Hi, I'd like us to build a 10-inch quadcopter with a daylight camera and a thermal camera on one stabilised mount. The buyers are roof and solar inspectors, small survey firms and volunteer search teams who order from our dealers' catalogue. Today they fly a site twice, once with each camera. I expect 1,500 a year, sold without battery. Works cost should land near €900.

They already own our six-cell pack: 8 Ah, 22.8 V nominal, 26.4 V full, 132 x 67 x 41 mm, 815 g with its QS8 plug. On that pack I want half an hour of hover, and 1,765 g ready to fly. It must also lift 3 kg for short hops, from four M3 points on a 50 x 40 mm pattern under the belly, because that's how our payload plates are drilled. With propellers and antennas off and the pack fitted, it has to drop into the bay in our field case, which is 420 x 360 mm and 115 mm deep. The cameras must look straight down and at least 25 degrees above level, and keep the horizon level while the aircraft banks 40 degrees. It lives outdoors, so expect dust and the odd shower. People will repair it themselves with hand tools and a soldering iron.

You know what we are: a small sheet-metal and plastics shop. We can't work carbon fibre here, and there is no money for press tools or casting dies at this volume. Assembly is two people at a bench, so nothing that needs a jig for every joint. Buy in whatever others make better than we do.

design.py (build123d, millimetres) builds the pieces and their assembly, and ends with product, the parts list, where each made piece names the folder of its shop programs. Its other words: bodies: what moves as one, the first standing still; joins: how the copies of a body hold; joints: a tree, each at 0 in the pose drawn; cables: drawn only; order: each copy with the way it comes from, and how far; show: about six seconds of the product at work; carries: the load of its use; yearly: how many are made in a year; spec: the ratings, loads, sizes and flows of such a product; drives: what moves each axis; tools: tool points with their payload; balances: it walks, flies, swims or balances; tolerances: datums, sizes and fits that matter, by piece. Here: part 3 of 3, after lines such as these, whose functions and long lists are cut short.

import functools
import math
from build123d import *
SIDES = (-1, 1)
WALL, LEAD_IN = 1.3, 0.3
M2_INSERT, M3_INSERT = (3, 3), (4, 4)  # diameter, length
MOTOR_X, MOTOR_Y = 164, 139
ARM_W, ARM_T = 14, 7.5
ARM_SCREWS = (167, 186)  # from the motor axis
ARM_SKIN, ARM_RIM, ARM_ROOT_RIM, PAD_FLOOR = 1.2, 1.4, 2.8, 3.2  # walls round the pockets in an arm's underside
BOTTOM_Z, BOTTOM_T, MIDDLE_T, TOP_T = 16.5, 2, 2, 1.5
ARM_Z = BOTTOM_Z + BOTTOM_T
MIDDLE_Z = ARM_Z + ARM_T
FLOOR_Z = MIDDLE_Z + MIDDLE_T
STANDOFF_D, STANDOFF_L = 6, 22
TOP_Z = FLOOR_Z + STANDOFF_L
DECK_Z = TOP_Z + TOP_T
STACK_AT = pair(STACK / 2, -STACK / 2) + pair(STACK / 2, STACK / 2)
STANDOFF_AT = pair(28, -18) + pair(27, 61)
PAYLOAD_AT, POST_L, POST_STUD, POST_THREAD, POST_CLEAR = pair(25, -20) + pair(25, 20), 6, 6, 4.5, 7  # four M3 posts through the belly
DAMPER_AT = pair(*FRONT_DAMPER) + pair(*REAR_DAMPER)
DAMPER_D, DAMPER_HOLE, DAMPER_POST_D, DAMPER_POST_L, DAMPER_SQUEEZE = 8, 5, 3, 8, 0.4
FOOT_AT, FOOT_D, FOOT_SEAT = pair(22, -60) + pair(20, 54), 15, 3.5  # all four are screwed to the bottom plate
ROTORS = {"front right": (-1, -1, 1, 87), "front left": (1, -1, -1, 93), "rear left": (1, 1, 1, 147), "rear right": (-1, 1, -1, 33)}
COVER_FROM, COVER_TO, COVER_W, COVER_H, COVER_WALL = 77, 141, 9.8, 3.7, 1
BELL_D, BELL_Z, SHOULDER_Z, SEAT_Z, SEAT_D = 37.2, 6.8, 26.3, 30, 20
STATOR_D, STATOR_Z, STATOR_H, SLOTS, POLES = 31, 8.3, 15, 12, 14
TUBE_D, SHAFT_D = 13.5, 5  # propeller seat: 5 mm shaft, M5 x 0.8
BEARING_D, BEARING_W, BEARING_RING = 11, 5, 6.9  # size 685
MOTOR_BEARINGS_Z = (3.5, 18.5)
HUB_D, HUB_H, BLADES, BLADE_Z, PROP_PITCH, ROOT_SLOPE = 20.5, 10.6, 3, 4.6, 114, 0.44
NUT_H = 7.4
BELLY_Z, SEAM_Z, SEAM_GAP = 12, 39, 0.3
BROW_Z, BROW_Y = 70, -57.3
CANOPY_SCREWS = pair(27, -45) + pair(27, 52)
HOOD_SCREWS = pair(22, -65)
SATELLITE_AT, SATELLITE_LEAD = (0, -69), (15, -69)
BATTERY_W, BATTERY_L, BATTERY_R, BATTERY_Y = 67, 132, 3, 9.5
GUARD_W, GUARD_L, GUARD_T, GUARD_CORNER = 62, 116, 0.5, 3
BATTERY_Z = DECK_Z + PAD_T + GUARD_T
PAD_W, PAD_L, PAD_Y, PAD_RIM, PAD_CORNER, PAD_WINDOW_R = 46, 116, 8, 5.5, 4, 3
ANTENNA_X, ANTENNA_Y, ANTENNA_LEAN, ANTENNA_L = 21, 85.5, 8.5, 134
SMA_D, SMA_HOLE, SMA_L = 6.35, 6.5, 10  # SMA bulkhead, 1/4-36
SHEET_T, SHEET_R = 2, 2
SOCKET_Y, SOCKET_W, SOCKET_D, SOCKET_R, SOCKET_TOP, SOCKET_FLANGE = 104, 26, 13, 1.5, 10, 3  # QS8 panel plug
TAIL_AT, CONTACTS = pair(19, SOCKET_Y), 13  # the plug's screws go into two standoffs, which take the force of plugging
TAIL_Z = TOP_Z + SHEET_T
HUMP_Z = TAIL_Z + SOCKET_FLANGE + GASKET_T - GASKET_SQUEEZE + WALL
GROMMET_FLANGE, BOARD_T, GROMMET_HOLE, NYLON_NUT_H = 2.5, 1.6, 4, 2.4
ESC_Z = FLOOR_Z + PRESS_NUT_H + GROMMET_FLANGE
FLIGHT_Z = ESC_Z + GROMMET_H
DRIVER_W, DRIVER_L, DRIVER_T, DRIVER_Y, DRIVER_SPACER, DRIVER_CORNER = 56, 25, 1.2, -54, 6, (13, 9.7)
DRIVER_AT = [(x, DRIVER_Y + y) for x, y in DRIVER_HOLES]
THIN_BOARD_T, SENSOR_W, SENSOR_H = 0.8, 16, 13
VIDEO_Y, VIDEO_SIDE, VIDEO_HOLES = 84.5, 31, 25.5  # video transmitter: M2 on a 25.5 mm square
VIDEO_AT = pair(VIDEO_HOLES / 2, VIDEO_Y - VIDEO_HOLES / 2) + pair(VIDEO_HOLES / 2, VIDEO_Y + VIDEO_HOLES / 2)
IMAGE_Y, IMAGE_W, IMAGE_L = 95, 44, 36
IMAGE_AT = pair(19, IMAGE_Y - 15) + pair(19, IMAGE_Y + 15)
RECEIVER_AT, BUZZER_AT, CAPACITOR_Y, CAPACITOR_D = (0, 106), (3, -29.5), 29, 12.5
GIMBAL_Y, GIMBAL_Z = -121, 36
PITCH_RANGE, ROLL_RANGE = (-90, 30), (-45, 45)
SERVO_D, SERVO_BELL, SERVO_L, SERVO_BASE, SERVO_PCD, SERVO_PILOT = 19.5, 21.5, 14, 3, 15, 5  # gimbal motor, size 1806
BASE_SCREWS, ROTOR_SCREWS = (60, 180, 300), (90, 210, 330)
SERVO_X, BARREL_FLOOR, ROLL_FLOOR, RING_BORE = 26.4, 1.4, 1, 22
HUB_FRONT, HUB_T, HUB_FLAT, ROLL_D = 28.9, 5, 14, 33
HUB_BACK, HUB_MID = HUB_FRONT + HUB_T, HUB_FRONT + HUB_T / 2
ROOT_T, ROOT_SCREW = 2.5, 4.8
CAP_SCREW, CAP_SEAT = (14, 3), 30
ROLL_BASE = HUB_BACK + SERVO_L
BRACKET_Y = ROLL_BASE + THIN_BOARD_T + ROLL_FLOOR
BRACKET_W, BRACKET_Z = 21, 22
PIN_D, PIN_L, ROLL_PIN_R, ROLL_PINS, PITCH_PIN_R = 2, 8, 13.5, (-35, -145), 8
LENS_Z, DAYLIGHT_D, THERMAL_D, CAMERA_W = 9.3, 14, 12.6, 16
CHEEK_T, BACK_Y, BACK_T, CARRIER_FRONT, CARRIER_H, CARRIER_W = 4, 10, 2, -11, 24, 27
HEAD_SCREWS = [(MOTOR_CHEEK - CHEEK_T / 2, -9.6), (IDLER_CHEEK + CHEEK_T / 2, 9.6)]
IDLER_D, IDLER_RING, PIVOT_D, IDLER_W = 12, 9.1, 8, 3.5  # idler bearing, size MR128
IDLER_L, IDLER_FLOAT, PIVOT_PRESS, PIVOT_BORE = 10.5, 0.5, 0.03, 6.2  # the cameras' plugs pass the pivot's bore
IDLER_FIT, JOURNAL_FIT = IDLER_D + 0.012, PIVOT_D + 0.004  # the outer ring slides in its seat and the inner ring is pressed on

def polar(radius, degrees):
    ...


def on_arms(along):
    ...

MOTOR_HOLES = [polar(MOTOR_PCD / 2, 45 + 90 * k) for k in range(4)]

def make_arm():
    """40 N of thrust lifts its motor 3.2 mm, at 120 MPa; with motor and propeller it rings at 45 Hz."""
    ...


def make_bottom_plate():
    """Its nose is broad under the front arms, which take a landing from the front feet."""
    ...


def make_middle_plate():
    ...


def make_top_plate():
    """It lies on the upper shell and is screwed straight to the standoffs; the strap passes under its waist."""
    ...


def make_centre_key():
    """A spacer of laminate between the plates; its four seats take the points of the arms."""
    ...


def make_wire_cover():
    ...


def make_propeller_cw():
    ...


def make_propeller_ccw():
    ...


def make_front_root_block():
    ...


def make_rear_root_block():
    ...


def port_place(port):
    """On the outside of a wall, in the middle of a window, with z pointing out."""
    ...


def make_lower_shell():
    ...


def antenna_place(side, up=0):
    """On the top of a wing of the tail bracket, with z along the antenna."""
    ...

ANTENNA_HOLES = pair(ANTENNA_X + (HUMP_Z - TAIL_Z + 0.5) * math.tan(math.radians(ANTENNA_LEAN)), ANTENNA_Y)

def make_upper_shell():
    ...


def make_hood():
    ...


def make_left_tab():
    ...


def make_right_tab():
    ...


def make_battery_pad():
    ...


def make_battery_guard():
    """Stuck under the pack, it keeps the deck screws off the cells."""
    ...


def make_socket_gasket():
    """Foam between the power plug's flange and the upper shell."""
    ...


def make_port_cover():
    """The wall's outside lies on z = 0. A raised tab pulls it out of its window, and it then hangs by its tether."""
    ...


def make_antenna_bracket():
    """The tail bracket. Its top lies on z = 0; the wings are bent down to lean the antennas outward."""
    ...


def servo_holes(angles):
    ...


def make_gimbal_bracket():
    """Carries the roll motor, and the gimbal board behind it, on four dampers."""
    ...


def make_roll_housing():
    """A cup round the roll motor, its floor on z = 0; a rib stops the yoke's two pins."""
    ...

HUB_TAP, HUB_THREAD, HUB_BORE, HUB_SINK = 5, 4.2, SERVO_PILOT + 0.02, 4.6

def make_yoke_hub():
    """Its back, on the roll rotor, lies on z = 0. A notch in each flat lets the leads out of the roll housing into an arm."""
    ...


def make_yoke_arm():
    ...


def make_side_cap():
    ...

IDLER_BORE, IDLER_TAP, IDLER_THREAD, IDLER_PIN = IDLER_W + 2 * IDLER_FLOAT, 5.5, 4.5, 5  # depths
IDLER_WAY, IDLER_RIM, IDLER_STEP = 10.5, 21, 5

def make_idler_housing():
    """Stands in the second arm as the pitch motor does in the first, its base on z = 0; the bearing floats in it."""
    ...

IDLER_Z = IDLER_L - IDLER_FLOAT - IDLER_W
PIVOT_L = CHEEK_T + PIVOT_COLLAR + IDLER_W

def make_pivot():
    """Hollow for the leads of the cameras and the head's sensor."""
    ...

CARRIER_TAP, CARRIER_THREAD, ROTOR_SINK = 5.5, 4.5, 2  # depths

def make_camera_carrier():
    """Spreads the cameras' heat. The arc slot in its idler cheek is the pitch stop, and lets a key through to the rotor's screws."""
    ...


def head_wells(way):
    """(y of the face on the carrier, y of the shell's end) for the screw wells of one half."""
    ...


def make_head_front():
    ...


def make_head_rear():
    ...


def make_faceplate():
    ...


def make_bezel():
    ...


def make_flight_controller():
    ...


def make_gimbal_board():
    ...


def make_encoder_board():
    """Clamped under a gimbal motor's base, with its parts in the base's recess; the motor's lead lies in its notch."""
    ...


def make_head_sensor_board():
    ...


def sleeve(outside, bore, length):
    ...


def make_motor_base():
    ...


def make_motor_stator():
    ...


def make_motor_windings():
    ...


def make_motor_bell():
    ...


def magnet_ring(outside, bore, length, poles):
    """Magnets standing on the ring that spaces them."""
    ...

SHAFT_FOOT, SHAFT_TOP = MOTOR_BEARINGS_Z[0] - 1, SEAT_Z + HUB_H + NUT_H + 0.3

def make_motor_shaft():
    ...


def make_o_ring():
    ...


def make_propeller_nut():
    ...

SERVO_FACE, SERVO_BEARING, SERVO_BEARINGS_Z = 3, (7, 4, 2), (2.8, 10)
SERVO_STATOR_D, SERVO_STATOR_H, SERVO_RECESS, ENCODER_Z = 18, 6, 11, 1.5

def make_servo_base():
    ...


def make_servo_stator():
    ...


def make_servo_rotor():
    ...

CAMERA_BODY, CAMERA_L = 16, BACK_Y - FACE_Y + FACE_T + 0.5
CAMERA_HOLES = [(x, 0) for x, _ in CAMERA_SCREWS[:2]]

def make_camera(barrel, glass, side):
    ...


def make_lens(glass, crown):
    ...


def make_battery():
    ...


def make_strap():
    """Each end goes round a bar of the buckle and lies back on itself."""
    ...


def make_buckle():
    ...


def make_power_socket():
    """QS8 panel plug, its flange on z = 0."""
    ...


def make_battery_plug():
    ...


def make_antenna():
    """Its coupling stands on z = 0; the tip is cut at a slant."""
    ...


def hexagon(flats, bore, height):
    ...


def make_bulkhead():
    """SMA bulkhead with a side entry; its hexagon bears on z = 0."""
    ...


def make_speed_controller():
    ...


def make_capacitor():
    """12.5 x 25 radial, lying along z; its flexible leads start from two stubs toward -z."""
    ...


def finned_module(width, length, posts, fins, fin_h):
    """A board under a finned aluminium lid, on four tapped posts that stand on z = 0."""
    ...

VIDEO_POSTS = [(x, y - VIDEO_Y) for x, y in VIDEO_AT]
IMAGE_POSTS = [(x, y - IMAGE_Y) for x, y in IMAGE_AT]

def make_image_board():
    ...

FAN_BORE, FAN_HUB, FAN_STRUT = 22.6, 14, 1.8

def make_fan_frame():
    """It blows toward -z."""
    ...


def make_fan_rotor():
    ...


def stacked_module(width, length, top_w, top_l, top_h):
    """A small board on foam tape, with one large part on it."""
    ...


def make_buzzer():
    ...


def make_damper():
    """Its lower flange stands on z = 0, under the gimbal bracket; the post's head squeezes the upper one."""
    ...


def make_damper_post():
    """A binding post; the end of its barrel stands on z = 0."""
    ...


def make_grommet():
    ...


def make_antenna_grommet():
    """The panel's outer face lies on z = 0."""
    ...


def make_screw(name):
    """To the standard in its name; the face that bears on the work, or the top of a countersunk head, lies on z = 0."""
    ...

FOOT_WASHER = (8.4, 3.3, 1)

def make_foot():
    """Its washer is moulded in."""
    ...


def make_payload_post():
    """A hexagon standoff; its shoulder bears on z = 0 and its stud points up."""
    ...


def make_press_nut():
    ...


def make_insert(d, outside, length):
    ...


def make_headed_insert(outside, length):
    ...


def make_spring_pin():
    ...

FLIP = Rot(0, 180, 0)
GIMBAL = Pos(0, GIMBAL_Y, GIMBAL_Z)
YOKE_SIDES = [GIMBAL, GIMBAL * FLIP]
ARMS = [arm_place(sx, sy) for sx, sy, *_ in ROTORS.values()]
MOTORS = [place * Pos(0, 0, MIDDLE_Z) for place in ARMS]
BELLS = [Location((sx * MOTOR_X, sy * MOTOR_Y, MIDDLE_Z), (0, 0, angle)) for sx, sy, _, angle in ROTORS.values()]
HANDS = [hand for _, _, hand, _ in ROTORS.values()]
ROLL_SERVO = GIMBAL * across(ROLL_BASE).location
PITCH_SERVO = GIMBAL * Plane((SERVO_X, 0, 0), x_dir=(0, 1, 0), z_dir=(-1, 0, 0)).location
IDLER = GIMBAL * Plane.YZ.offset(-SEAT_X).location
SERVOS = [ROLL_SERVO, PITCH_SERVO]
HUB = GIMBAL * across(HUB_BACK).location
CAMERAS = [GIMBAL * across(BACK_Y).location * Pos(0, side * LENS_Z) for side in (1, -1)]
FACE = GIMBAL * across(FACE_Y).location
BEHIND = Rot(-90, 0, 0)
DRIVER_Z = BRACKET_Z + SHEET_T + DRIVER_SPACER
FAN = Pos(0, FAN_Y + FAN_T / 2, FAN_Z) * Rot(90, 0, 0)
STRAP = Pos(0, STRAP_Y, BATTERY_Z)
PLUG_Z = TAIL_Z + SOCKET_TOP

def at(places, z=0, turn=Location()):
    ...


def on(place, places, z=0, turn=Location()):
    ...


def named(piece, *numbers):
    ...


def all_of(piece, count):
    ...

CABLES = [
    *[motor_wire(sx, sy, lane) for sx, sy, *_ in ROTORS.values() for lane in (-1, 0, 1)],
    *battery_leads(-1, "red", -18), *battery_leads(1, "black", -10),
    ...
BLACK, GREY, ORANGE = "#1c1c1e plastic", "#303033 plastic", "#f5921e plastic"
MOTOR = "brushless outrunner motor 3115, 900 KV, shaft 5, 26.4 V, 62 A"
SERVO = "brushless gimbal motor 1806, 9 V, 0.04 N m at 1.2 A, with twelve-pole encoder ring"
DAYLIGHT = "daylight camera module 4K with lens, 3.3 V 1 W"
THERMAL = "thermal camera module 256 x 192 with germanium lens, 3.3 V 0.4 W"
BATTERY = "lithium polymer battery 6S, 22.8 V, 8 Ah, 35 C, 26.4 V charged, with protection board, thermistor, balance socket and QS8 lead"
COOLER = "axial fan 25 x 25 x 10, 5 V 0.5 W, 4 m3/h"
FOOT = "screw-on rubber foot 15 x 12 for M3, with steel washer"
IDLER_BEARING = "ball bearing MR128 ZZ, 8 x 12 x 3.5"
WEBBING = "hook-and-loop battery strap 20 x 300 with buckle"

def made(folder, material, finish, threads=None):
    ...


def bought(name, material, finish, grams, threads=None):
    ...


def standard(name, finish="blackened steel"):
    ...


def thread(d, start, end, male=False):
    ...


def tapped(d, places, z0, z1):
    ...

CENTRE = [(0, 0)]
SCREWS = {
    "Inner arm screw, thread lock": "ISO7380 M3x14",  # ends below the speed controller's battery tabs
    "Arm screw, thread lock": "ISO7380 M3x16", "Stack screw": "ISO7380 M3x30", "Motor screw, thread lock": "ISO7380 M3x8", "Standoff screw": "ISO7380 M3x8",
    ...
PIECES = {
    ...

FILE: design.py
    "Gimbal bracket": made("gimbal_bracket", "aluminium 5052-H32", "black anodised"),
    "Roll housing": made("roll_housing", "PA6-GF30", BLACK),
    "Yoke hub": made("yoke_hub", "aluminium 6061-T6", "black anodised",
                     [thread(2, (side * HUB_FLAT, y, HUB_T / 2), (side * (HUB_FLAT - HUB_THREAD), y, HUB_T / 2)) for side in SIDES
                      for y in (-ROOT_SCREW, ROOT_SCREW)]),
    "Yoke arm": made("yoke_arm", "PA6-GF30", GREY),
    "Side cap": made("side_cap", "PA6-GF30", GREY),
    "Idler housing": made("idler_housing", "aluminium 6061-T6", "black anodised", tapped(2, servo_holes(BASE_SCREWS), 0, IDLER_THREAD)),
    "Pivot": made("pivot", "stainless steel 303", "stainless steel"),
    "Camera carrier": made("camera_carrier", "aluminium 6061-T6", "black anodised",
                           [thread(2, (x, y, z), (x, y + way * CARRIER_THREAD, z)) for x, z in HEAD_SCREWS
                            for y, way in ((CARRIER_FRONT, 1), (BACK_Y + BACK_T, -1))]),
    "Head front": made("head_front", "PC-ABS", GREY),
    "Head rear": made("head_rear", "PC-ABS", GREY),
    "Faceplate": made("faceplate", "PC", BLACK),
    "Bezel": made("bezel", "PC", ORANGE),
    "Flight controller": made("flight_controller", "FR4", "green"),
    "Gimbal board": made("gimbal_board", "FR4", "green"),
    "Encoder board": made("encoder_board", "FR4", "green"),
    "Head sensor board": made("head_sensor_board", "FR4", "green"),
    "Motor base": bought(MOTOR, "aluminium 7075", BLACK, 8, tapped(3, MOTOR_HOLES, 0, 5)),
    "Motor stator": bought(MOTOR, "silicon steel", "steel", 34),
    "Motor windings": bought(MOTOR, "copper", "copper", 24),
    "Motor bearing outer ring": bought(MOTOR, "bearing steel", "steel", 1.3),
    "Motor bearing inner ring": bought(MOTOR, "bearing steel", "steel", 0.6),
    "Motor bell": bought(MOTOR, "aluminium and steel", GREY, 23),
    "Motor magnets": bought(MOTOR, "neodymium", "nickel", 13),
    "Motor shaft": bought(MOTOR, "stainless steel", "blackened steel", 6.5,
                          [thread(5, (0, 0, SEAT_Z + HUB_H - 2), (0, 0, SHAFT_TOP), True), *tapped(3, CENTRE, SHAFT_FOOT, SHAFT_FOOT + 6)]),
    "Motor O-ring": bought(MOTOR, "rubber NBR", "black rubber", 0.02),
    "Motor washer": bought(MOTOR, "brass", "brass", 0.13),
    "Motor shaft screw, thread lock": bought(MOTOR, "steel", "blackened steel", 0.5, [thread(3, (0, 0, 0), (0, 0, -5), True)]),
    "Propeller lock nut": bought("wide flange lock nut M5 with nylon insert, 10 across flats", "aluminium", "black anodised", 1.5,
                                 tapped(5, CENTRE, 0, NUT_H - 0.7)),
    "Gimbal motor base": bought(SERVO, "aluminium", "black anodised", 2.3, tapped(2, servo_holes(BASE_SCREWS), 0, SERVO_BASE)),
    "Gimbal motor stator": bought(SERVO, "copper on silicon steel", "copper", 7.4),
    "Gimbal motor bearing": bought(SERVO, "bearing steel", "steel", 0.3),
    "Gimbal motor rotor": bought(SERVO, "aluminium and steel", "black anodised", 5.8, tapped(2, servo_holes(ROTOR_SCREWS), SERVO_L, SERVO_L - SERVO_FACE)),
    "Gimbal motor magnets": bought(SERVO, "neodymium", "nickel", 2.6),
    "Encoder magnet": bought(SERVO, "bonded neodymium", "black plastic", 0.2),  # its twelve poles cancel within a few millimetres, far short of the compass
    "Idler bearing outer ring": bought(IDLER_BEARING, "bearing steel", "steel", 0.65),
    "Idler bearing inner ring": bought(IDLER_BEARING, "bearing steel", "steel", 0.35),
    **{name: bought("slotted spring pin ISO 8752 2 x 8, heavy duty", "stainless spring steel", "stainless steel", 0.12)
       for name in ("Roll stop pin", "Pitch stop pin")},
    "Daylight camera": bought(DAYLIGHT, "aluminium and glass", BLACK, 8, tapped(2, CAMERA_HOLES, 0, 4)),
    "Daylight lens": bought(DAYLIGHT, "glass", "#10101c plastic", 0.3),
    "Thermal camera": bought(THERMAL, "aluminium", BLACK, 7, tapped(2, CAMERA_HOLES, 0, 4)),
    "Thermal lens": bought(THERMAL, "germanium", "nickel", 0.5),
    "Antenna grommet": bought("rubber grommet for a 12 mm hole, bore 9.2, 1.3 mm panel", "rubber EPDM", "black rubber", 0.3),
    "Damper": bought("anti-vibration grommet 8 x 8.4, bore 3, for a 5 mm hole, 15 Shore A", "silicone", "#707074 plastic", 0.33),
    "Damper post": bought("binding post M2, barrel 3 x 8, head 8", "aluminium", "black anodised", 0.22, tapped(2, CENTRE, 0, DAMPER_POST_L - 2)),
    "Grommet": bought("board grommet M3 x 6.6 for a 4 mm hole", "silicone", "#2848b0 plastic", 0.11),
    "Stack nut": bought("nylon hexagon nut M3", "nylon", "black plastic", 0.06, tapped(3, CENTRE, 0, NYLON_NUT_H)),
    "Speed controller": bought("four-channel brushless speed controller 80 A, 6S 26.4 V, with current sensor, conformally coated, 30.5 mm holes", "FR4", "#a01818 plastic", 22),
    "Capacitor": bought("electrolytic capacitor 1000 uF 50 V, 12.5 x 25, on flexible leads", "aluminium", "#18306a plastic", 4.5),
    "Video transmitter": bought("video transmitter 5.8 GHz, 9 V 5 W, with heat sink", "aluminium and FR4", "black anodised", 13, tapped(2, VIDEO_POSTS, 0, 4)),
    "Image board": bought("image processor module with push-push microSD recorder and heat sink, 5 V 3 W", "aluminium and FR4", "aluminium", 16,
                          tapped(2, IMAGE_POSTS, 0, 4)),
    "Fan frame": bought(COOLER, "PBT", "black plastic", 4.6),
    "Fan rotor": bought(COOLER, "PBT", "black plastic", 3.2),
    "Receiver": bought("radio receiver module 2.4 GHz, 5 V 0.3 W, on foam tape", "FR4", "#18306a plastic", 1.5),
    "Satellite module": bought("GNSS receiver module with compass, 5 V 0.2 W, on foam tape", "ceramic and FR4", "#c8b090 plastic", 7),
    "Buzzer": bought("buzzer module 5 V 0.2 W, on foam tape", "FR4", "black plastic", 1.5),
    "Power socket": bought("QS8 panel plug, 110 A lasting, 250 A for 10 s", "nylon and brass", "black plastic", 16),
    "Battery": bought(BATTERY, "lithium pouch cells in a wrap", GREY, 800),
    "Battery plug": bought("QS8 anti-spark cable socket, 110 A lasting, 250 A for 10 s", "nylon and brass", "black plastic", 15),
    "Strap": bought(WEBBING, "webbing", GREY, 5) | {"flexible": True},
    "Buckle": bought(WEBBING, "acetal", BLACK, 0.6),
    "Antenna": bought("dipole antenna 2.4 and 5.8 GHz, 134 mm, SMA plug", "plastic and brass", GREY, 8, tapped(SMA_D, CENTRE, 0, 6)),
    "Antenna bulkhead": bought("SMA bulkhead jack 1/4-36 on a coaxial pigtail", "brass", "gold", 2.5, [thread(SMA_D, (0, 0, 0), (0, 0, SMA_L), True)]),

    "Bulkhead nut": bought("SMA nut 1/4-36", "brass", "gold", 0.4, tapped(SMA_D, CENTRE, 0, 2)),
    "Short standoff": bought("aluminium round spacer M3 x 22, threaded, outside 6", "aluminium", "black anodised", 1.3, tapped(3, CENTRE, 0, STANDOFF_L)),
    "Tail spacer": bought("aluminium round spacer 7.5 long, bore 3.2, outside 6", "aluminium", "black anodised", 0.4),
    "Board spacer": bought("round spacer M2 x 6, bore 2.2, outside 4, nylon", "nylon", "white plastic", 0.06),
    "Foot": bought(FOOT, "rubber", "black rubber", 1.7),
    "Foot washer": bought(FOOT, "steel", "zinc steel", 0.37),
    "Gimbal board nut": standard("ISO4032 M2"),
    **{name: standard("CLINCH M3", "zinc steel") for name in ("Belly nut", "Payload nut", "Frame nut")},
    "Payload post": bought("hexagon standoff M3 x 6, male and female, stud 6", "stainless steel", "stainless steel", 1.3,
                           [thread(3, (0, 0, 0), (0, 0, POST_STUD), True), *tapped(3, CENTRE, -POST_L, POST_THREAD - POST_L)]),
    "Block insert": bought("knurled heat-set insert M3 x 4 with a head 5.5 x 0.6", "brass", "brass", 0.25, tapped(3, CENTRE, 0, -M3_INSERT[1])),
    **{name: standard("INSERT M2x3", "brass") for name in ("Hood insert", "Canopy insert", "Yoke insert")},
    # liquid thread lock would crack the shells, so the screws near them are bought with a locking patch
    **{name: standard(size if "thread lock" in name else f"{size} with nylon locking patch") for name, size in SCREWS.items()},
}


def motor_fixed(n):
    return [f"{piece}-{n}" for piece in ("Motor base", "Motor stator", "Motor windings")] + named("Motor bearing outer ring", 2 * n - 1, 2 * n)


def motor_turning(n):
    return [f"{piece}-{n}" for piece in ("Motor bell", "Motor magnets", "Motor shaft", "Motor O-ring", "Motor washer",
                                         "Motor shaft screw, thread lock")] + named("Motor bearing inner ring", 2 * n - 1, 2 * n)


def servo_fixed(n):
    return [f"Gimbal motor base-{n}", f"Gimbal motor stator-{n}", *named("Gimbal motor bearing", 2 * n - 1, 2 * n)]


def servo_turning(n):
    return [f"Gimbal motor rotor-{n}", f"Gimbal motor magnets-{n}", f"Encoder magnet-{n}"]


def put(copies, way=None, travel=40):
    copies = [copies] if isinstance(copies, str) else copies
    return {"put": copies} | ({"from": list(way), "travel": travel} if way else {})


def group(name, *steps):
    return {"group": name, "steps": list(steps)}


PROPELLERS = ["Propeller CCW-1", "Propeller CW-1", "Propeller CCW-2", "Propeller CW-2"]
BLOCKS = ["Front root block-1", "Front root block-2", "Rear root block-1", "Rear root block-2"]
ABOVE, BELOW, AHEAD, ASTERN, PORT, STARBOARD = (0, 0, 1), (0, 0, -1), (0, -1, 0), (0, 1, 0), (1, 0, 0), (-1, 0, 0)
ANTENNA_AXES = [[round(v, 4) for v in Plane(antenna_place(side)).z_dir] for side in SIDES]
ORDER = [
    group("middle deck", put("Middle plate-1"), put(all_of("Frame nut", 8), ABOVE), put(named("Short standoff", 1, 2, 5, 6), ABOVE),
          put(all_of("Standoff screw", 4), BELOW),
          put("Video transmitter-1", ABOVE), put(all_of("Module screw", 4), BELOW), put("Image board-1", BELOW), put(named("Module screw", 5, 6, 7, 8), ABOVE),
          put(["Receiver-1", "Buzzer-1"], ABOVE), put(["Fan frame-1", "Fan rotor-1"], ABOVE)),
    *[group(f"root block {n}", put(block), put(f"Block insert-{n}", BELOW)) for n, block in enumerate(BLOCKS, 1)],
    group("speed controller", put("Speed controller-1"), put(all_of("Grommet", 4), ABOVE)),
    group("flight controller", put("Flight controller-1"), put(named("Grommet", 5, 6, 7, 8), ABOVE)),
    # the leads are plugged in and led out through the pivot before the shells close; from there on they are laid into open channels
    group("head", put("Camera carrier-1"), put("Pivot-1", STARBOARD), put(servo_fixed(2) + servo_turning(2), PORT),
          put(all_of("Carrier screw", 3), STARBOARD, 60), put(["Idler bearing outer ring-1", "Idler bearing inner ring-1"], STARBOARD),
          put(["Daylight camera-1", "Daylight lens-1"], AHEAD), put(["Thermal camera-1", "Thermal lens-1"], AHEAD), put(all_of("Camera screw", 4), ASTERN),
          put("Head sensor board-1", ASTERN),
          put("Head rear-1", ASTERN, 50), put(named("Head screw", 3, 4), ASTERN), put("Head front-1", AHEAD), put(named("Head screw", 1, 2), AHEAD),
          put("Faceplate-1", AHEAD), put("Bezel-1", AHEAD)),
    group("hub", put("Yoke hub-1"), put(all_of("Roll stop pin", 2), ASTERN)),
    group("motor arm", put("Yoke arm-1"), put("Yoke insert-1", PORT)),
    group("idler", put("Idler housing-1"), put("Pitch stop pin-1", PORT)),
    group("idler arm", put("Yoke arm-2"), put("Yoke insert-2", STARBOARD), put("@idler", PORT), put(named("Barrel screw", 4, 5, 6), STARBOARD)),
    group("gimbal mount", put("Gimbal bracket-1"), put(all_of("Damper", 4), ABOVE), put(all_of("Damper post", 4), ABOVE)),
    group("gimbal", put("Roll housing-1"), put("Encoder board-1", AHEAD), put(servo_fixed(1) + servo_turning(1), AHEAD), put("@gimbal mount", ASTERN),
          put(all_of("Roll motor screw", 3), ASTERN, 50),
          put("@hub", AHEAD), put(all_of("Hub screw", 3), AHEAD), put("@motor arm", PORT), put(named("Yoke screw", 1, 2), PORT),
          put("Encoder board-2", STARBOARD), put("@head", STARBOARD, 70), put(all_of("Barrel screw", 3), PORT),
          put("@idler arm", STARBOARD), put(named("Yoke screw", 3, 4), STARBOARD), put("Side cap-1", PORT),
          put("Cap screw-1", PORT), put("Side cap-2", STARBOARD), put("Cap screw-2", STARBOARD),
          put(all_of("Gimbal board screw", 3), BELOW), put(all_of("Board spacer", 3), ABOVE), put("Gimbal board-1", ABOVE),
          put(all_of("Gimbal board nut", 3), ABOVE)),
    group("antenna mount", put("Antenna bracket-1"),
          *[step for n, axis in enumerate(ANTENNA_AXES, 1) for step in (put(f"Antenna bulkhead-{n}", [-v for v in axis]), put(f"Bulkhead nut-{n}", axis))]),
    group("hood", put("Hood-1"), put(all_of("Hood insert", 2), BELOW), put("Left tab-1", PORT), put("Right tab-1", STARBOARD)),
    group("canopy", put("Upper shell-1"), put(all_of("Canopy insert", 4) + all_of("Antenna grommet", 2), ABOVE), put("Satellite module-1", ABOVE),
          put("@hood", ABOVE), put(all_of("Hood screw", 2), BELOW, 50), put("Top plate-1", ABOVE, 60), put(all_of("Canopy screw", 4), ABOVE, 60),
          put("Battery pad-1", ABOVE, 60)),
    group("pack", put("Battery-1"), put("Battery guard-1", BELOW)),
    put("Bottom plate-1"), put(all_of("Belly nut", 4) + all_of("Payload nut", 4), ABOVE), put(all_of("Payload post", 4), BELOW), put("Centre key-1", ABOVE),
    put(all_of("Arm", 4) + all_of("Tail spacer", 2), ABOVE), put("@middle deck", ABOVE), put(named("Short standoff", 3, 4), ABOVE),
    put(all_of("Inner arm screw, thread lock", 4) + all_of("Stack screw", 4) + all_of("Tail screw", 2), BELOW, 50),
    *[step for n in range(1, 5) for step in (put(motor_fixed(n) + motor_turning(n), ABOVE, 50),
            put(named("Motor screw, thread lock", *range(4 * n - 3, 4 * n + 1)), BELOW))],
    put("@speed controller", ABOVE, 60), put("Capacitor-1", ABOVE), put("@antenna mount", ABOVE), put("Power socket-1", ABOVE),
    put(all_of("Socket screw", 2), ABOVE), put("Socket gasket-1", ABOVE),
    # the motor and power leads are soldered in the open; blocks and covers are then set over them
    *[step for n in range(1, 5) for step in (put(f"@root block {n}", ABOVE, 50), put(f"Arm screw, thread lock-{n}", BELOW))],
    put(all_of("Wire cover", 4), ABOVE, 60), put("@gimbal", ABOVE, 70), put(all_of("Damper screw", 4), BELOW),
    put("@flight controller", ABOVE), put(all_of("Stack nut", 4), ABOVE),
    put("Lower shell-1", BELOW), *[put([f"Foot-{n}", f"Foot washer-{n}"], BELOW) for n in range(1, 5)], put(all_of("Belly screw", 4), BELOW),
    put("@canopy", ABOVE, 60), put(all_of("Deck screw", 4), ABOVE, 60), put("Card cover-1", ASTERN), put("USB cover-1", STARBOARD),
    *[put(f"Antenna-{n}", axis, 60) for n, axis in enumerate(ANTENNA_AXES, 1)],
    put("@pack", ABOVE, 140), put("Buckle-1", ABOVE, 100),
    {"put": ["Strap-1"], "in_place": "threaded"},  # its plain end is pushed through the straight trough under the top plate
    put(PROPELLERS, ABOVE, 140), put(all_of("Propeller lock nut", 4), ABOVE, 140), put("Battery plug-1", ABOVE, 140),
]
JOINS = [
    *[[nut, host, "press"] for piece, count, host in (("Belly nut", 4, "Bottom plate-1"), ("Payload nut", 4, "Bottom plate-1"),
                                                      ("Frame nut", 8, "Middle plate-1")) for nut in all_of(piece, count)],
    # the inserts are melted in and hold by their knurls
    *[[f"Block insert-{n}", block, "press"] for n, block in enumerate(BLOCKS, 1)],
    *[[f"{piece} insert-{n}", host, "press"] for n in (1, 2) for piece, host in (("Hood", "Hood-1"), ("Yoke", f"Yoke arm-{n}"))],
    *[[insert, "Upper shell-1", "press"] for insert in all_of("Canopy insert", 4)],
    # the spring pins are oversize when free, and drawn as fitted
    *[[pin, "Yoke hub-1", "press"] for pin in all_of("Roll stop pin", 2)], ["Pitch stop pin-1", "Idler housing-1", "press"],
    ["Idler bearing inner ring-1", "Pivot-1", "press"], ["Pivot-1", "Camera carrier-1", "press"],
    # rubber lips, pushed through their holes
    *[[damper, "Gimbal bracket-1", "snap"] for damper in all_of("Damper", 4)],
    *[[f"Grommet-{n}", "Speed controller-1" if n < 5 else "Flight controller-1", "snap"] for n in range(1, 9)],
    *[[grommet, "Upper shell-1", "snap"] for grommet in all_of("Antenna grommet", 2)],
    ["Card cover-1", "Lower shell-1", "snap"], ["USB cover-1", "Upper shell-1", "snap"],
    # adhesive
    ["Left tab-1", "Hood-1", "glue"], ["Right tab-1", "Hood-1", "glue"], ["Bezel-1", "Faceplate-1", "glue"],
    ["Daylight lens-1", "Daylight camera-1", "glue"], ["Thermal lens-1", "Thermal camera-1", "glue"],  # as the cameras are sold
    # silicone adhesive, which peels off for a repair
    *[[f"Wire cover-{n}", f"Arm-{n}", "glue"] for n in range(1, 5)], ["Capacitor-1", "Middle plate-1", "glue"], ["Fan frame-1", "Middle plate-1", "glue"],
    # adhesive tape, which insulates the sensor board and lets the faceplate be peeled off the head's screws
    ["Battery pad-1", "Top plate-1", "glue"], ["Battery guard-1", "Battery-1", "glue"], ["Satellite module-1", "Upper shell-1", "glue"],
    ["Receiver-1", "Middle plate-1", "glue"], ["Buzzer-1", "Middle plate-1", "glue"], ["Head sensor board-1", "Camera carrier-1", "glue"],
    ["Faceplate-1", "Head front-1", "glue"], ["Socket gasket-1", "Power socket-1", "glue"],
    ["Strap-1", "Battery-1", "tie"],  # drawn tight through its buckle and closed by hook and loop
    ["Battery plug-1", "Power socket-1", "press"],  # held by its spring contacts and pulled off by hand
]
TOLERANCES = {
    "Pivot": {"general": "ISO 2768-mK", "datums": [[PIVOT_D / 2 + 0.2, 0, CHEEK_T], [(PIVOT_D + PIVOT_PRESS) / 2, 0, CHEEK_T / 2]],
              "features": [{"at": [d / 2, 0, z], "size": size}
                           for d, z, size in ((PIVOT_D + PIVOT_PRESS, CHEEK_T / 2, "js6"), (JOURNAL_FIT, PIVOT_L - IDLER_W / 2, "js6"))]},
    "Idler housing": {"general": "ISO 2768-mK", "datums": [[SERVO_PCD / 2, 0, 0], [0, SERVO_D / 2, IDLER_STEP / 2]],
                      "features": [{"at": [0, IDLER_FIT / 2, IDLER_Z + IDLER_W / 2], "size": "JS7"}]},
}
SPIN = 2160

product = {
    "name": "10-inch camera quadcopter drone with daylight and thermal gimbal",
    "yearly": 1500,
    "pieces": PIECES,
    "bodies": {
        "frame": ["Bottom plate-1"],
        **{f"{name} rotor": [*motor_turning(n), PROPELLERS[n - 1], f"Propeller lock nut-{n}"] for n, name in enumerate(ROTORS, 1)},
        "yoke": [*servo_turning(1), *servo_fixed(2), "Yoke hub-1", "Pitch stop pin-1", "Idler housing-1", "Idler bearing outer ring-1",
                 "Encoder board-2", *all_of("Roll stop pin", 2), *all_of("Hub screw", 3), *all_of("Yoke arm", 2),
                 *all_of("Yoke insert", 2), *all_of("Yoke screw", 4), *all_of("Barrel screw", 6), *all_of("Side cap", 2), *all_of("Cap screw", 2)],
        "head": [*servo_turning(2), "Camera carrier-1", "Pivot-1", "Idler bearing inner ring-1", "Daylight camera-1", "Daylight lens-1", "Thermal camera-1",
                 "Thermal lens-1", "Head sensor board-1", "Head front-1", "Head rear-1",
                 "Faceplate-1", "Bezel-1", *all_of("Carrier screw", 3), *all_of("Camera screw", 4), *all_of("Head screw", 4)],
    },
    "joins": JOINS,
    "tolerances": TOLERANCES,
    "joints": [
        *[{"name": name, "type": "hinge", "on": "frame", "moves": f"{name} rotor", "at": [sx * MOTOR_X, sy * MOTOR_Y, MIDDLE_Z + STATOR_Z + STATOR_H / 2],
           "axis": [0, 0, hand]} for name, (sx, sy, hand, _) in ROTORS.items()],
        {"name": "roll", "type": "hinge", "on": "frame", "moves": "yoke", "at": [0, GIMBAL_Y + ROLL_BASE - SERVO_L / 2, GIMBAL_Z], "axis": [0, 1, 0],
         "range": list(ROLL_RANGE)},
        {"name": "pitch", "type": "hinge", "on": "yoke", "moves": "head", "at": [0, GIMBAL_Y, GIMBAL_Z], "axis": [-1, 0, 0], "range": list(PITCH_RANGE)},
    ],
    "drives": [
        *[{"joint": name, "by": [f"Motor stator-{n}", f"Motor bell-{n}"], "rated": 0.35, "peak": 0.62, "speed": 17000 * 6}
          for n, name in enumerate(ROTORS, 1)],  # 17,000 rpm under load
        *[{"joint": name, "by": [f"Gimbal motor stator-{n}", f"Gimbal motor rotor-{n}"], "rated": 0.02, "peak": 0.04, "speed": 100}
          for n, name in enumerate(("roll", "pitch"), 1)],
    ],
    "tools": [{"on": "Bottom plate-1", "at": [0, 0, BOTTOM_Z], "payload_kg": 3}],
    "carries": [{"on": all_of("Payload post", 4), "newtons": 30}],
    "balances": True,
    "cables": CABLES,
    "order": ORDER,
    "show": [{"move": {**{name: SPIN * k for name in ROTORS}, **aim}, "seconds": 1.5, "steady": True}
             for k, aim in enumerate(({"pitch": 25, "roll": 0}, {"pitch": -85, "roll": 0}, {"pitch": -20, "roll": 24}, {"pitch": -20, "roll": -24},
                                      {"pitch": 0, "roll": 0}), 1)],
    # The loads are one rotor at full throttle, and the push on the plug.
    "spec": {"grams": 950 + 815, "volts": 26.4, "watts": 290, "run_hours": 0.5, "use": "outdoor",
             "loads": [{"on": "Motor base-1", "newtons": 40, "way": list(ABOVE)}, {"on": "Power socket-1", "newtons": 50, "way": list(BELOW)}]},
}

if __name__ == "__main__":
    screw = {name: make_screw(size) for name, size in SCREWS.items()}
    press_nut, small_insert, pin = make_press_nut(), make_insert(2, *M2_INSERT), make_spring_pin()
    outer_ring, inner_ring = sleeve(BEARING_D, BEARING_RING + 0.1, BEARING_W), sleeve(BEARING_RING, SHAFT_D, BEARING_W)
    base, windings, bell, shaft, nut = make_motor_base(), make_motor_windings(), make_motor_bell(), make_motor_shaft(), make_propeller_nut()
    magnets = magnet_ring(BELL_D - 2.2, STATOR_D + 0.5, STATOR_H + 1, POLES)
    assembly = Compound(children=[
        Pos(0, 0, BOTTOM_Z) * make_bottom_plate(),  # Bottom plate-1
        Pos(0, 0, ARM_Z) * make_centre_key(),  # Centre key-1
        *[place * Pos(0, 0, ARM_Z) * make_arm() for place in ARMS],  # Arm
        Pos(0, 0, MIDDLE_Z) * make_middle_plate(),  # Middle plate-1
        Pos(0, 0, TOP_Z) * make_top_plate(),  # Top plate-1
        *[place * make_front_root_block() for place in ARMS[:2]],  # Front root block
        *[place * make_rear_root_block() for place in ARMS[2:]],  # Rear root block
        *[place * Pos(COVER_FROM, 0) * make_wire_cover() for place in MOTORS],  # Wire cover
        *[place * press_nut for place in at(FOOT_AT, ARM_Z)],  # Belly nut
        *[place * press_nut for place in at(PAYLOAD_AT, ARM_Z)],  # Payload nut
        *[place * make_payload_post() for place in at(PAYLOAD_AT, BOTTOM_Z)],  # Payload post
        *[place * press_nut for place in at(on_arms(ARM_SCREWS[1]) + STACK_AT, FLOOR_Z)],  # Frame nut
        *[place * make_headed_insert(*M3_INSERT) for place in at(on_arms(ARM_SCREWS[0]), FLOOR_Z, FLIP)],  # Block insert
        *[place * screw["Arm screw, thread lock"] for place in at(on_arms(ARM_SCREWS[0]), BOTTOM_Z, FLIP)],  # Arm screw, thread lock
        *[place * screw["Inner arm screw, thread lock"] for place in at(on_arms(ARM_SCREWS[1]), BOTTOM_Z, FLIP)],  # Inner arm screw, thread lock
        *[place * screw["Stack screw"] for place in at(STACK_AT, BOTTOM_Z, FLIP)],  # Stack screw
        *[place * sleeve(STANDOFF_D, 3, STANDOFF_L) for place in at(STANDOFF_AT + TAIL_AT, FLOOR_Z)],  # Short standoff
        *[place * screw["Standoff screw"] for place in at(STANDOFF_AT[:2] + TAIL_AT, MIDDLE_Z, FLIP)],  # Standoff screw
        *[place * sleeve(STANDOFF_D, 3.2, ARM_T) for place in at(STANDOFF_AT[2:], ARM_Z)],  # Tail spacer
        *[place * screw["Tail screw"] for place in at(STANDOFF_AT[2:], BOTTOM_Z, FLIP)],  # Tail screw
        *[place * base for place in MOTORS],  # Motor base
        *[place * make_motor_stator() for place in MOTORS],  # Motor stator
        *[place * windings for place in MOTORS],  # Motor windings
        *[place * Pos(0, 0, z) * outer_ring for place in MOTORS for z in MOTOR_BEARINGS_Z],  # Motor bearing outer ring
        *[place * Pos(0, 0, z) * inner_ring for place in BELLS for z in MOTOR_BEARINGS_Z],  # Motor bearing inner ring
        *[place * bell for place in BELLS],  # Motor bell
        *[place * Pos(0, 0, STATOR_Z - 1) * magnets for place in BELLS],  # Motor magnets
        *[place * shaft for place in BELLS],  # Motor shaft
        *[place * Pos(0, 0, SHAFT_FOOT + 0.5) * make_o_ring() for place in BELLS],  # Motor O-ring
        *[place * Pos(0, 0, SHAFT_FOOT - 0.5) * sleeve(7, 3, 0.5) for place in BELLS],  # Motor washer
        *[place * Pos(0, 0, SHAFT_FOOT - 0.5) * FLIP * make_screw("ISO7380 M3x5") for place in BELLS],  # Motor shaft screw, thread lock
        *[place * screw["Motor screw, thread lock"] for arm in ARMS for place in on(arm, MOTOR_HOLES, MIDDLE_Z - PAD_FLOOR, FLIP)],  # Motor screw, thread lock
        *[place * Pos(0, 0, SEAT_Z) * make_propeller_ccw() for place, hand in zip(BELLS, HANDS) if hand > 0],  # Propeller CCW
        *[place * Pos(0, 0, SEAT_Z) * make_propeller_cw() for place, hand in zip(BELLS, HANDS) if hand < 0],  # Propeller CW
        *[place * Pos(0, 0, SEAT_Z + HUB_H) * nut for place in BELLS],  # Propeller lock nut
        Pos(0, 0, ESC_Z) * make_speed_controller(),  # Speed controller-1
        Pos(0, CAPACITOR_Y, FLOOR_Z + CAPACITOR_D / 2) * BEHIND * make_capacitor(),  # Capacitor-1
        Pos(0, 0, FLIGHT_Z) * make_flight_controller(),  # Flight controller-1
        *[place * make_grommet() for z in (ESC_Z, FLIGHT_Z) for place in at(STACK_AT, z - GROMMET_FLANGE)],  # Grommet
        *[place * hexagon(5.5, 3, NYLON_NUT_H) for place in at(STACK_AT, FLIGHT_Z + BOARD_T + GROMMET_FLANGE)],  # Stack nut
        Pos(0, VIDEO_Y, FLOOR_Z) * finned_module(VIDEO_SIDE, VIDEO_SIDE, VIDEO_POSTS, 9, 5),  # Video transmitter-1
        Pos(0, IMAGE_Y, MIDDLE_Z) * FLIP * make_image_board(),  # Image board-1
        *[place * screw["Module screw"] for place in at(VIDEO_AT, MIDDLE_Z, FLIP) + at(IMAGE_AT, FLOOR_Z)],  # Module screw
        Pos(*RECEIVER_AT, FLOOR_Z) * stacked_module(18, 11, 10, 8, 1.2),  # Receiver-1
        Pos(*BUZZER_AT, FLOOR_Z) * make_buzzer(),  # Buzzer-1
        FAN * make_fan_frame(),  # Fan frame-1
        FAN * Pos(0, 0, FAN_STRUT) * make_fan_rotor(),  # Fan rotor-1
        Pos(0, DRIVER_Y, DRIVER_Z) * make_gimbal_board(),  # Gimbal board-1
        *[place * sleeve(4, 2.2, DRIVER_SPACER) for place in at(DRIVER_AT, BRACKET_Z + SHEET_T)],  # Board spacer
        *[place * screw["Gimbal board screw"] for place in at(DRIVER_AT, BRACKET_Z, FLIP)],  # Gimbal board screw
        *[place * hexagon(4, 2, 1.6) for place in at(DRIVER_AT, DRIVER_Z + DRIVER_T)],  # Gimbal board nut
        Pos(0, ANTENNA_Y, TAIL_Z) * make_antenna_bracket(),  # Antenna bracket-1
        *[antenna_place(side, -SHEET_T) * make_bulkhead() for side in SIDES],  # Antenna bulkhead
        *[antenna_place(side) * hexagon(8, SMA_D, 2) for side in SIDES],  # Bulkhead nut
        *[antenna_place(side, 2) * make_antenna() for side in SIDES],  # Antenna
        Pos(0, SOCKET_Y, TAIL_Z) * make_power_socket(),  # Power socket-1
        *[place * screw["Socket screw"] for place in at(TAIL_AT, TAIL_Z + SOCKET_FLANGE)],  # Socket screw
        Pos(0, SOCKET_Y, TAIL_Z + SOCKET_FLANGE) * make_socket_gasket(),  # Socket gasket-1
        Location() * make_lower_shell(),  # Lower shell-1
        *[place * make_foot() for place in at(FOOT_AT, BELLY_Z)],  # Foot
        *[place * sleeve(*FOOT_WASHER) for place in at(FOOT_AT, BELLY_Z - FOOT_SEAT)],  # Foot washer
        *[place * screw["Belly screw"] for place in at(FOOT_AT, BELLY_Z - FOOT_SEAT, FLIP)],  # Belly screw
        port_place("card") * make_port_cover(),  # Card cover-1
        port_place("USB") * make_port_cover(),  # USB cover-1
        Location() * make_upper_shell(),  # Upper shell-1
        *[place * make_antenna_grommet() for place in at(ANTENNA_HOLES, HUMP_Z)],  # Antenna grommet
        *[place * small_insert for place in at(CANOPY_SCREWS, TOP_Z)],  # Canopy insert
        *[place * screw["Canopy screw"] for place in at(CANOPY_SCREWS, DECK_Z)],  # Canopy screw
        *[place * screw["Deck screw"] for place in at(STANDOFF_AT, DECK_Z)],  # Deck screw
        Pos(*SATELLITE_AT, BROW_Z) * stacked_module(18, 18, 15, 15, 4),  # Satellite module-1
        Location() * make_hood(),  # Hood-1
        *[place * small_insert for place in at(HOOD_SCREWS, BROW_Z, FLIP)],  # Hood insert
        *[place * screw["Hood screw"] for place in at(HOOD_SCREWS, BROW_Z - WALL, FLIP)],  # Hood screw
        Location() * make_left_tab(),  # Left tab-1
        Location() * make_right_tab(),  # Right tab-1
        Pos(0, PAD_Y, DECK_Z) * make_battery_pad(),  # Battery pad-1
        Pos(0, BATTERY_Y, BATTERY_Z - GUARD_T) * make_battery_guard(),  # Battery guard-1
        Pos(0, BATTERY_Y, BATTERY_Z) * make_battery(),  # Battery-1
        Pos(0, SOCKET_Y, PLUG_Z) * make_battery_plug(),  # Battery plug-1
        STRAP * make_strap(),  # Strap-1
        STRAP * make_buckle(),  # Buckle-1
        *[place * make_damper() for place in at(DAMPER_AT, ARM_Z)],  # Damper
        *[place * make_damper_post() for place in at(DAMPER_AT, ARM_Z)],  # Damper post
        *[place * screw["Damper screw"] for place in at(DAMPER_AT, BOTTOM_Z, FLIP)],  # Damper screw
        GIMBAL * make_gimbal_bracket(),  # Gimbal bracket-1
        ROLL_SERVO * Pos(0, 0, -THIN_BOARD_T - ROLL_FLOOR) * make_roll_housing(),  # Roll housing-1
        *[place * make_servo_base() for place in SERVOS],  # Gimbal motor base
        *[place * make_servo_stator() for place in SERVOS],  # Gimbal motor stator
        *[place * Pos(0, 0, z) * sleeve(*SERVO_BEARING) for place in SERVOS for z in SERVO_BEARINGS_Z],  # Gimbal motor bearing
        *[place * make_servo_rotor() for place in SERVOS],  # Gimbal motor rotor
        *[place * Pos(0, 0, SERVO_BASE + 0.7) * magnet_ring(SERVO_BELL - 1.2, SERVO_STATOR_D + 0.3, SERVO_STATOR_H + 0.5, 12) for place in SERVOS],  # Gimbal motor magnets
        *[place * Pos(0, 0, ENCODER_Z) * sleeve(8, 4, 1) for place in SERVOS],  # Encoder magnet
        *[place * Pos(0, 0, -THIN_BOARD_T) * make_encoder_board() for place in SERVOS],  # Encoder board
        *[place * screw["Roll motor screw"] for place in on(ROLL_SERVO, servo_holes(BASE_SCREWS), ROLL_BASE - BRACKET_Y - SHEET_T, FLIP)],  # Roll motor screw
        HUB * make_yoke_hub(),  # Yoke hub-1
        *[place * pin for place in on(HUB, [polar(ROLL_PIN_R, angle) for angle in ROLL_PINS], HUB_T - PIN_L - 0.5)],  # Roll stop pin
        *[place * screw["Hub screw"] for place in on(HUB, servo_holes(ROTOR_SCREWS), HUB_T - 0.06)],  # Hub screw
        *[place * make_yoke_arm() for place in YOKE_SIDES],  # Yoke arm
        *[place * screw["Yoke screw"] for side in YOKE_SIDES for place in on(side * Plane.YZ.location, [(HUB_MID, -ROOT_SCREW), (HUB_MID, ROOT_SCREW)], HUB_FLAT + ROOT_T)],  # Yoke screw
        *[place * screw["Barrel screw"] for place in on(PITCH_SERVO, servo_holes(BASE_SCREWS), -THIN_BOARD_T - BARREL_FLOOR, FLIP) + on(IDLER, servo_holes(BASE_SCREWS), -BARREL_FLOOR, FLIP)],  # Barrel screw
        *[place * make_side_cap() for place in YOKE_SIDES],  # Side cap
        *[place * Plane.YZ.location * Pos(*CAP_SCREW, CAP_SEAT - 1.2) * small_insert for place in YOKE_SIDES],  # Yoke insert
        *[place * Plane.YZ.location * Pos(*CAP_SCREW, CAP_SEAT) * screw["Cap screw"] for place in YOKE_SIDES],  # Cap screw
        IDLER * make_idler_housing(),  # Idler housing-1
        IDLER * Pos(0, 0, IDLER_Z) * sleeve(IDLER_D, IDLER_RING + 0.1, IDLER_W),  # Idler bearing outer ring-1
        IDLER * Pos(0, 0, IDLER_Z) * sleeve(IDLER_RING, PIVOT_D, IDLER_W),  # Idler bearing inner ring-1
        IDLER * Pos(PITCH_PIN_R, 0, IDLER_L - IDLER_PIN + 1.2) * pin,  # Pitch stop pin-1
        IDLER * Pos(0, 0, IDLER_Z + PIVOT_L) * FLIP * make_pivot(),  # Pivot-1
        GIMBAL * make_camera_carrier(),  # Camera carrier-1
        *[place * screw["Carrier screw"] for place in on(PITCH_SERVO, servo_holes(ROTOR_SCREWS), SERVO_L + CHEEK_T - ROTOR_SINK)],  # Carrier screw
        CAMERAS[0] * make_camera(DAYLIGHT_D, 8, 1),  # Daylight camera-1
        CAMERAS[0] * Pos(0, 0, CAMERA_L - 3) * make_lens(8, 1.2),  # Daylight lens-1
        CAMERAS[1] * make_camera(THERMAL_D, 8, -1),  # Thermal camera-1
        CAMERAS[1] * Pos(0, 0, CAMERA_L - 3) * make_lens(8, 0.5),  # Thermal lens-1
        *[place * screw["Camera screw"] for camera in CAMERAS for place in on(camera, CAMERA_HOLES, -BACK_T, FLIP)],  # Camera screw
        GIMBAL * Pos(0, BACK_Y + BACK_T) * BEHIND * make_head_sensor_board(),  # Head sensor board-1
        GIMBAL * make_head_front(),  # Head front-1
        GIMBAL * make_head_rear(),  # Head rear-1
        *[GIMBAL * Pos(x, head_wells(way)[0] + way * WALL, z) * Rot(-90 * way, 0, 0) * screw["Head screw"] for way in SIDES for x, z in HEAD_SCREWS],  # Head screw
        FACE * make_faceplate(),  # Faceplate-1
        FACE * make_bezel(),  # Bezel-1
    ])
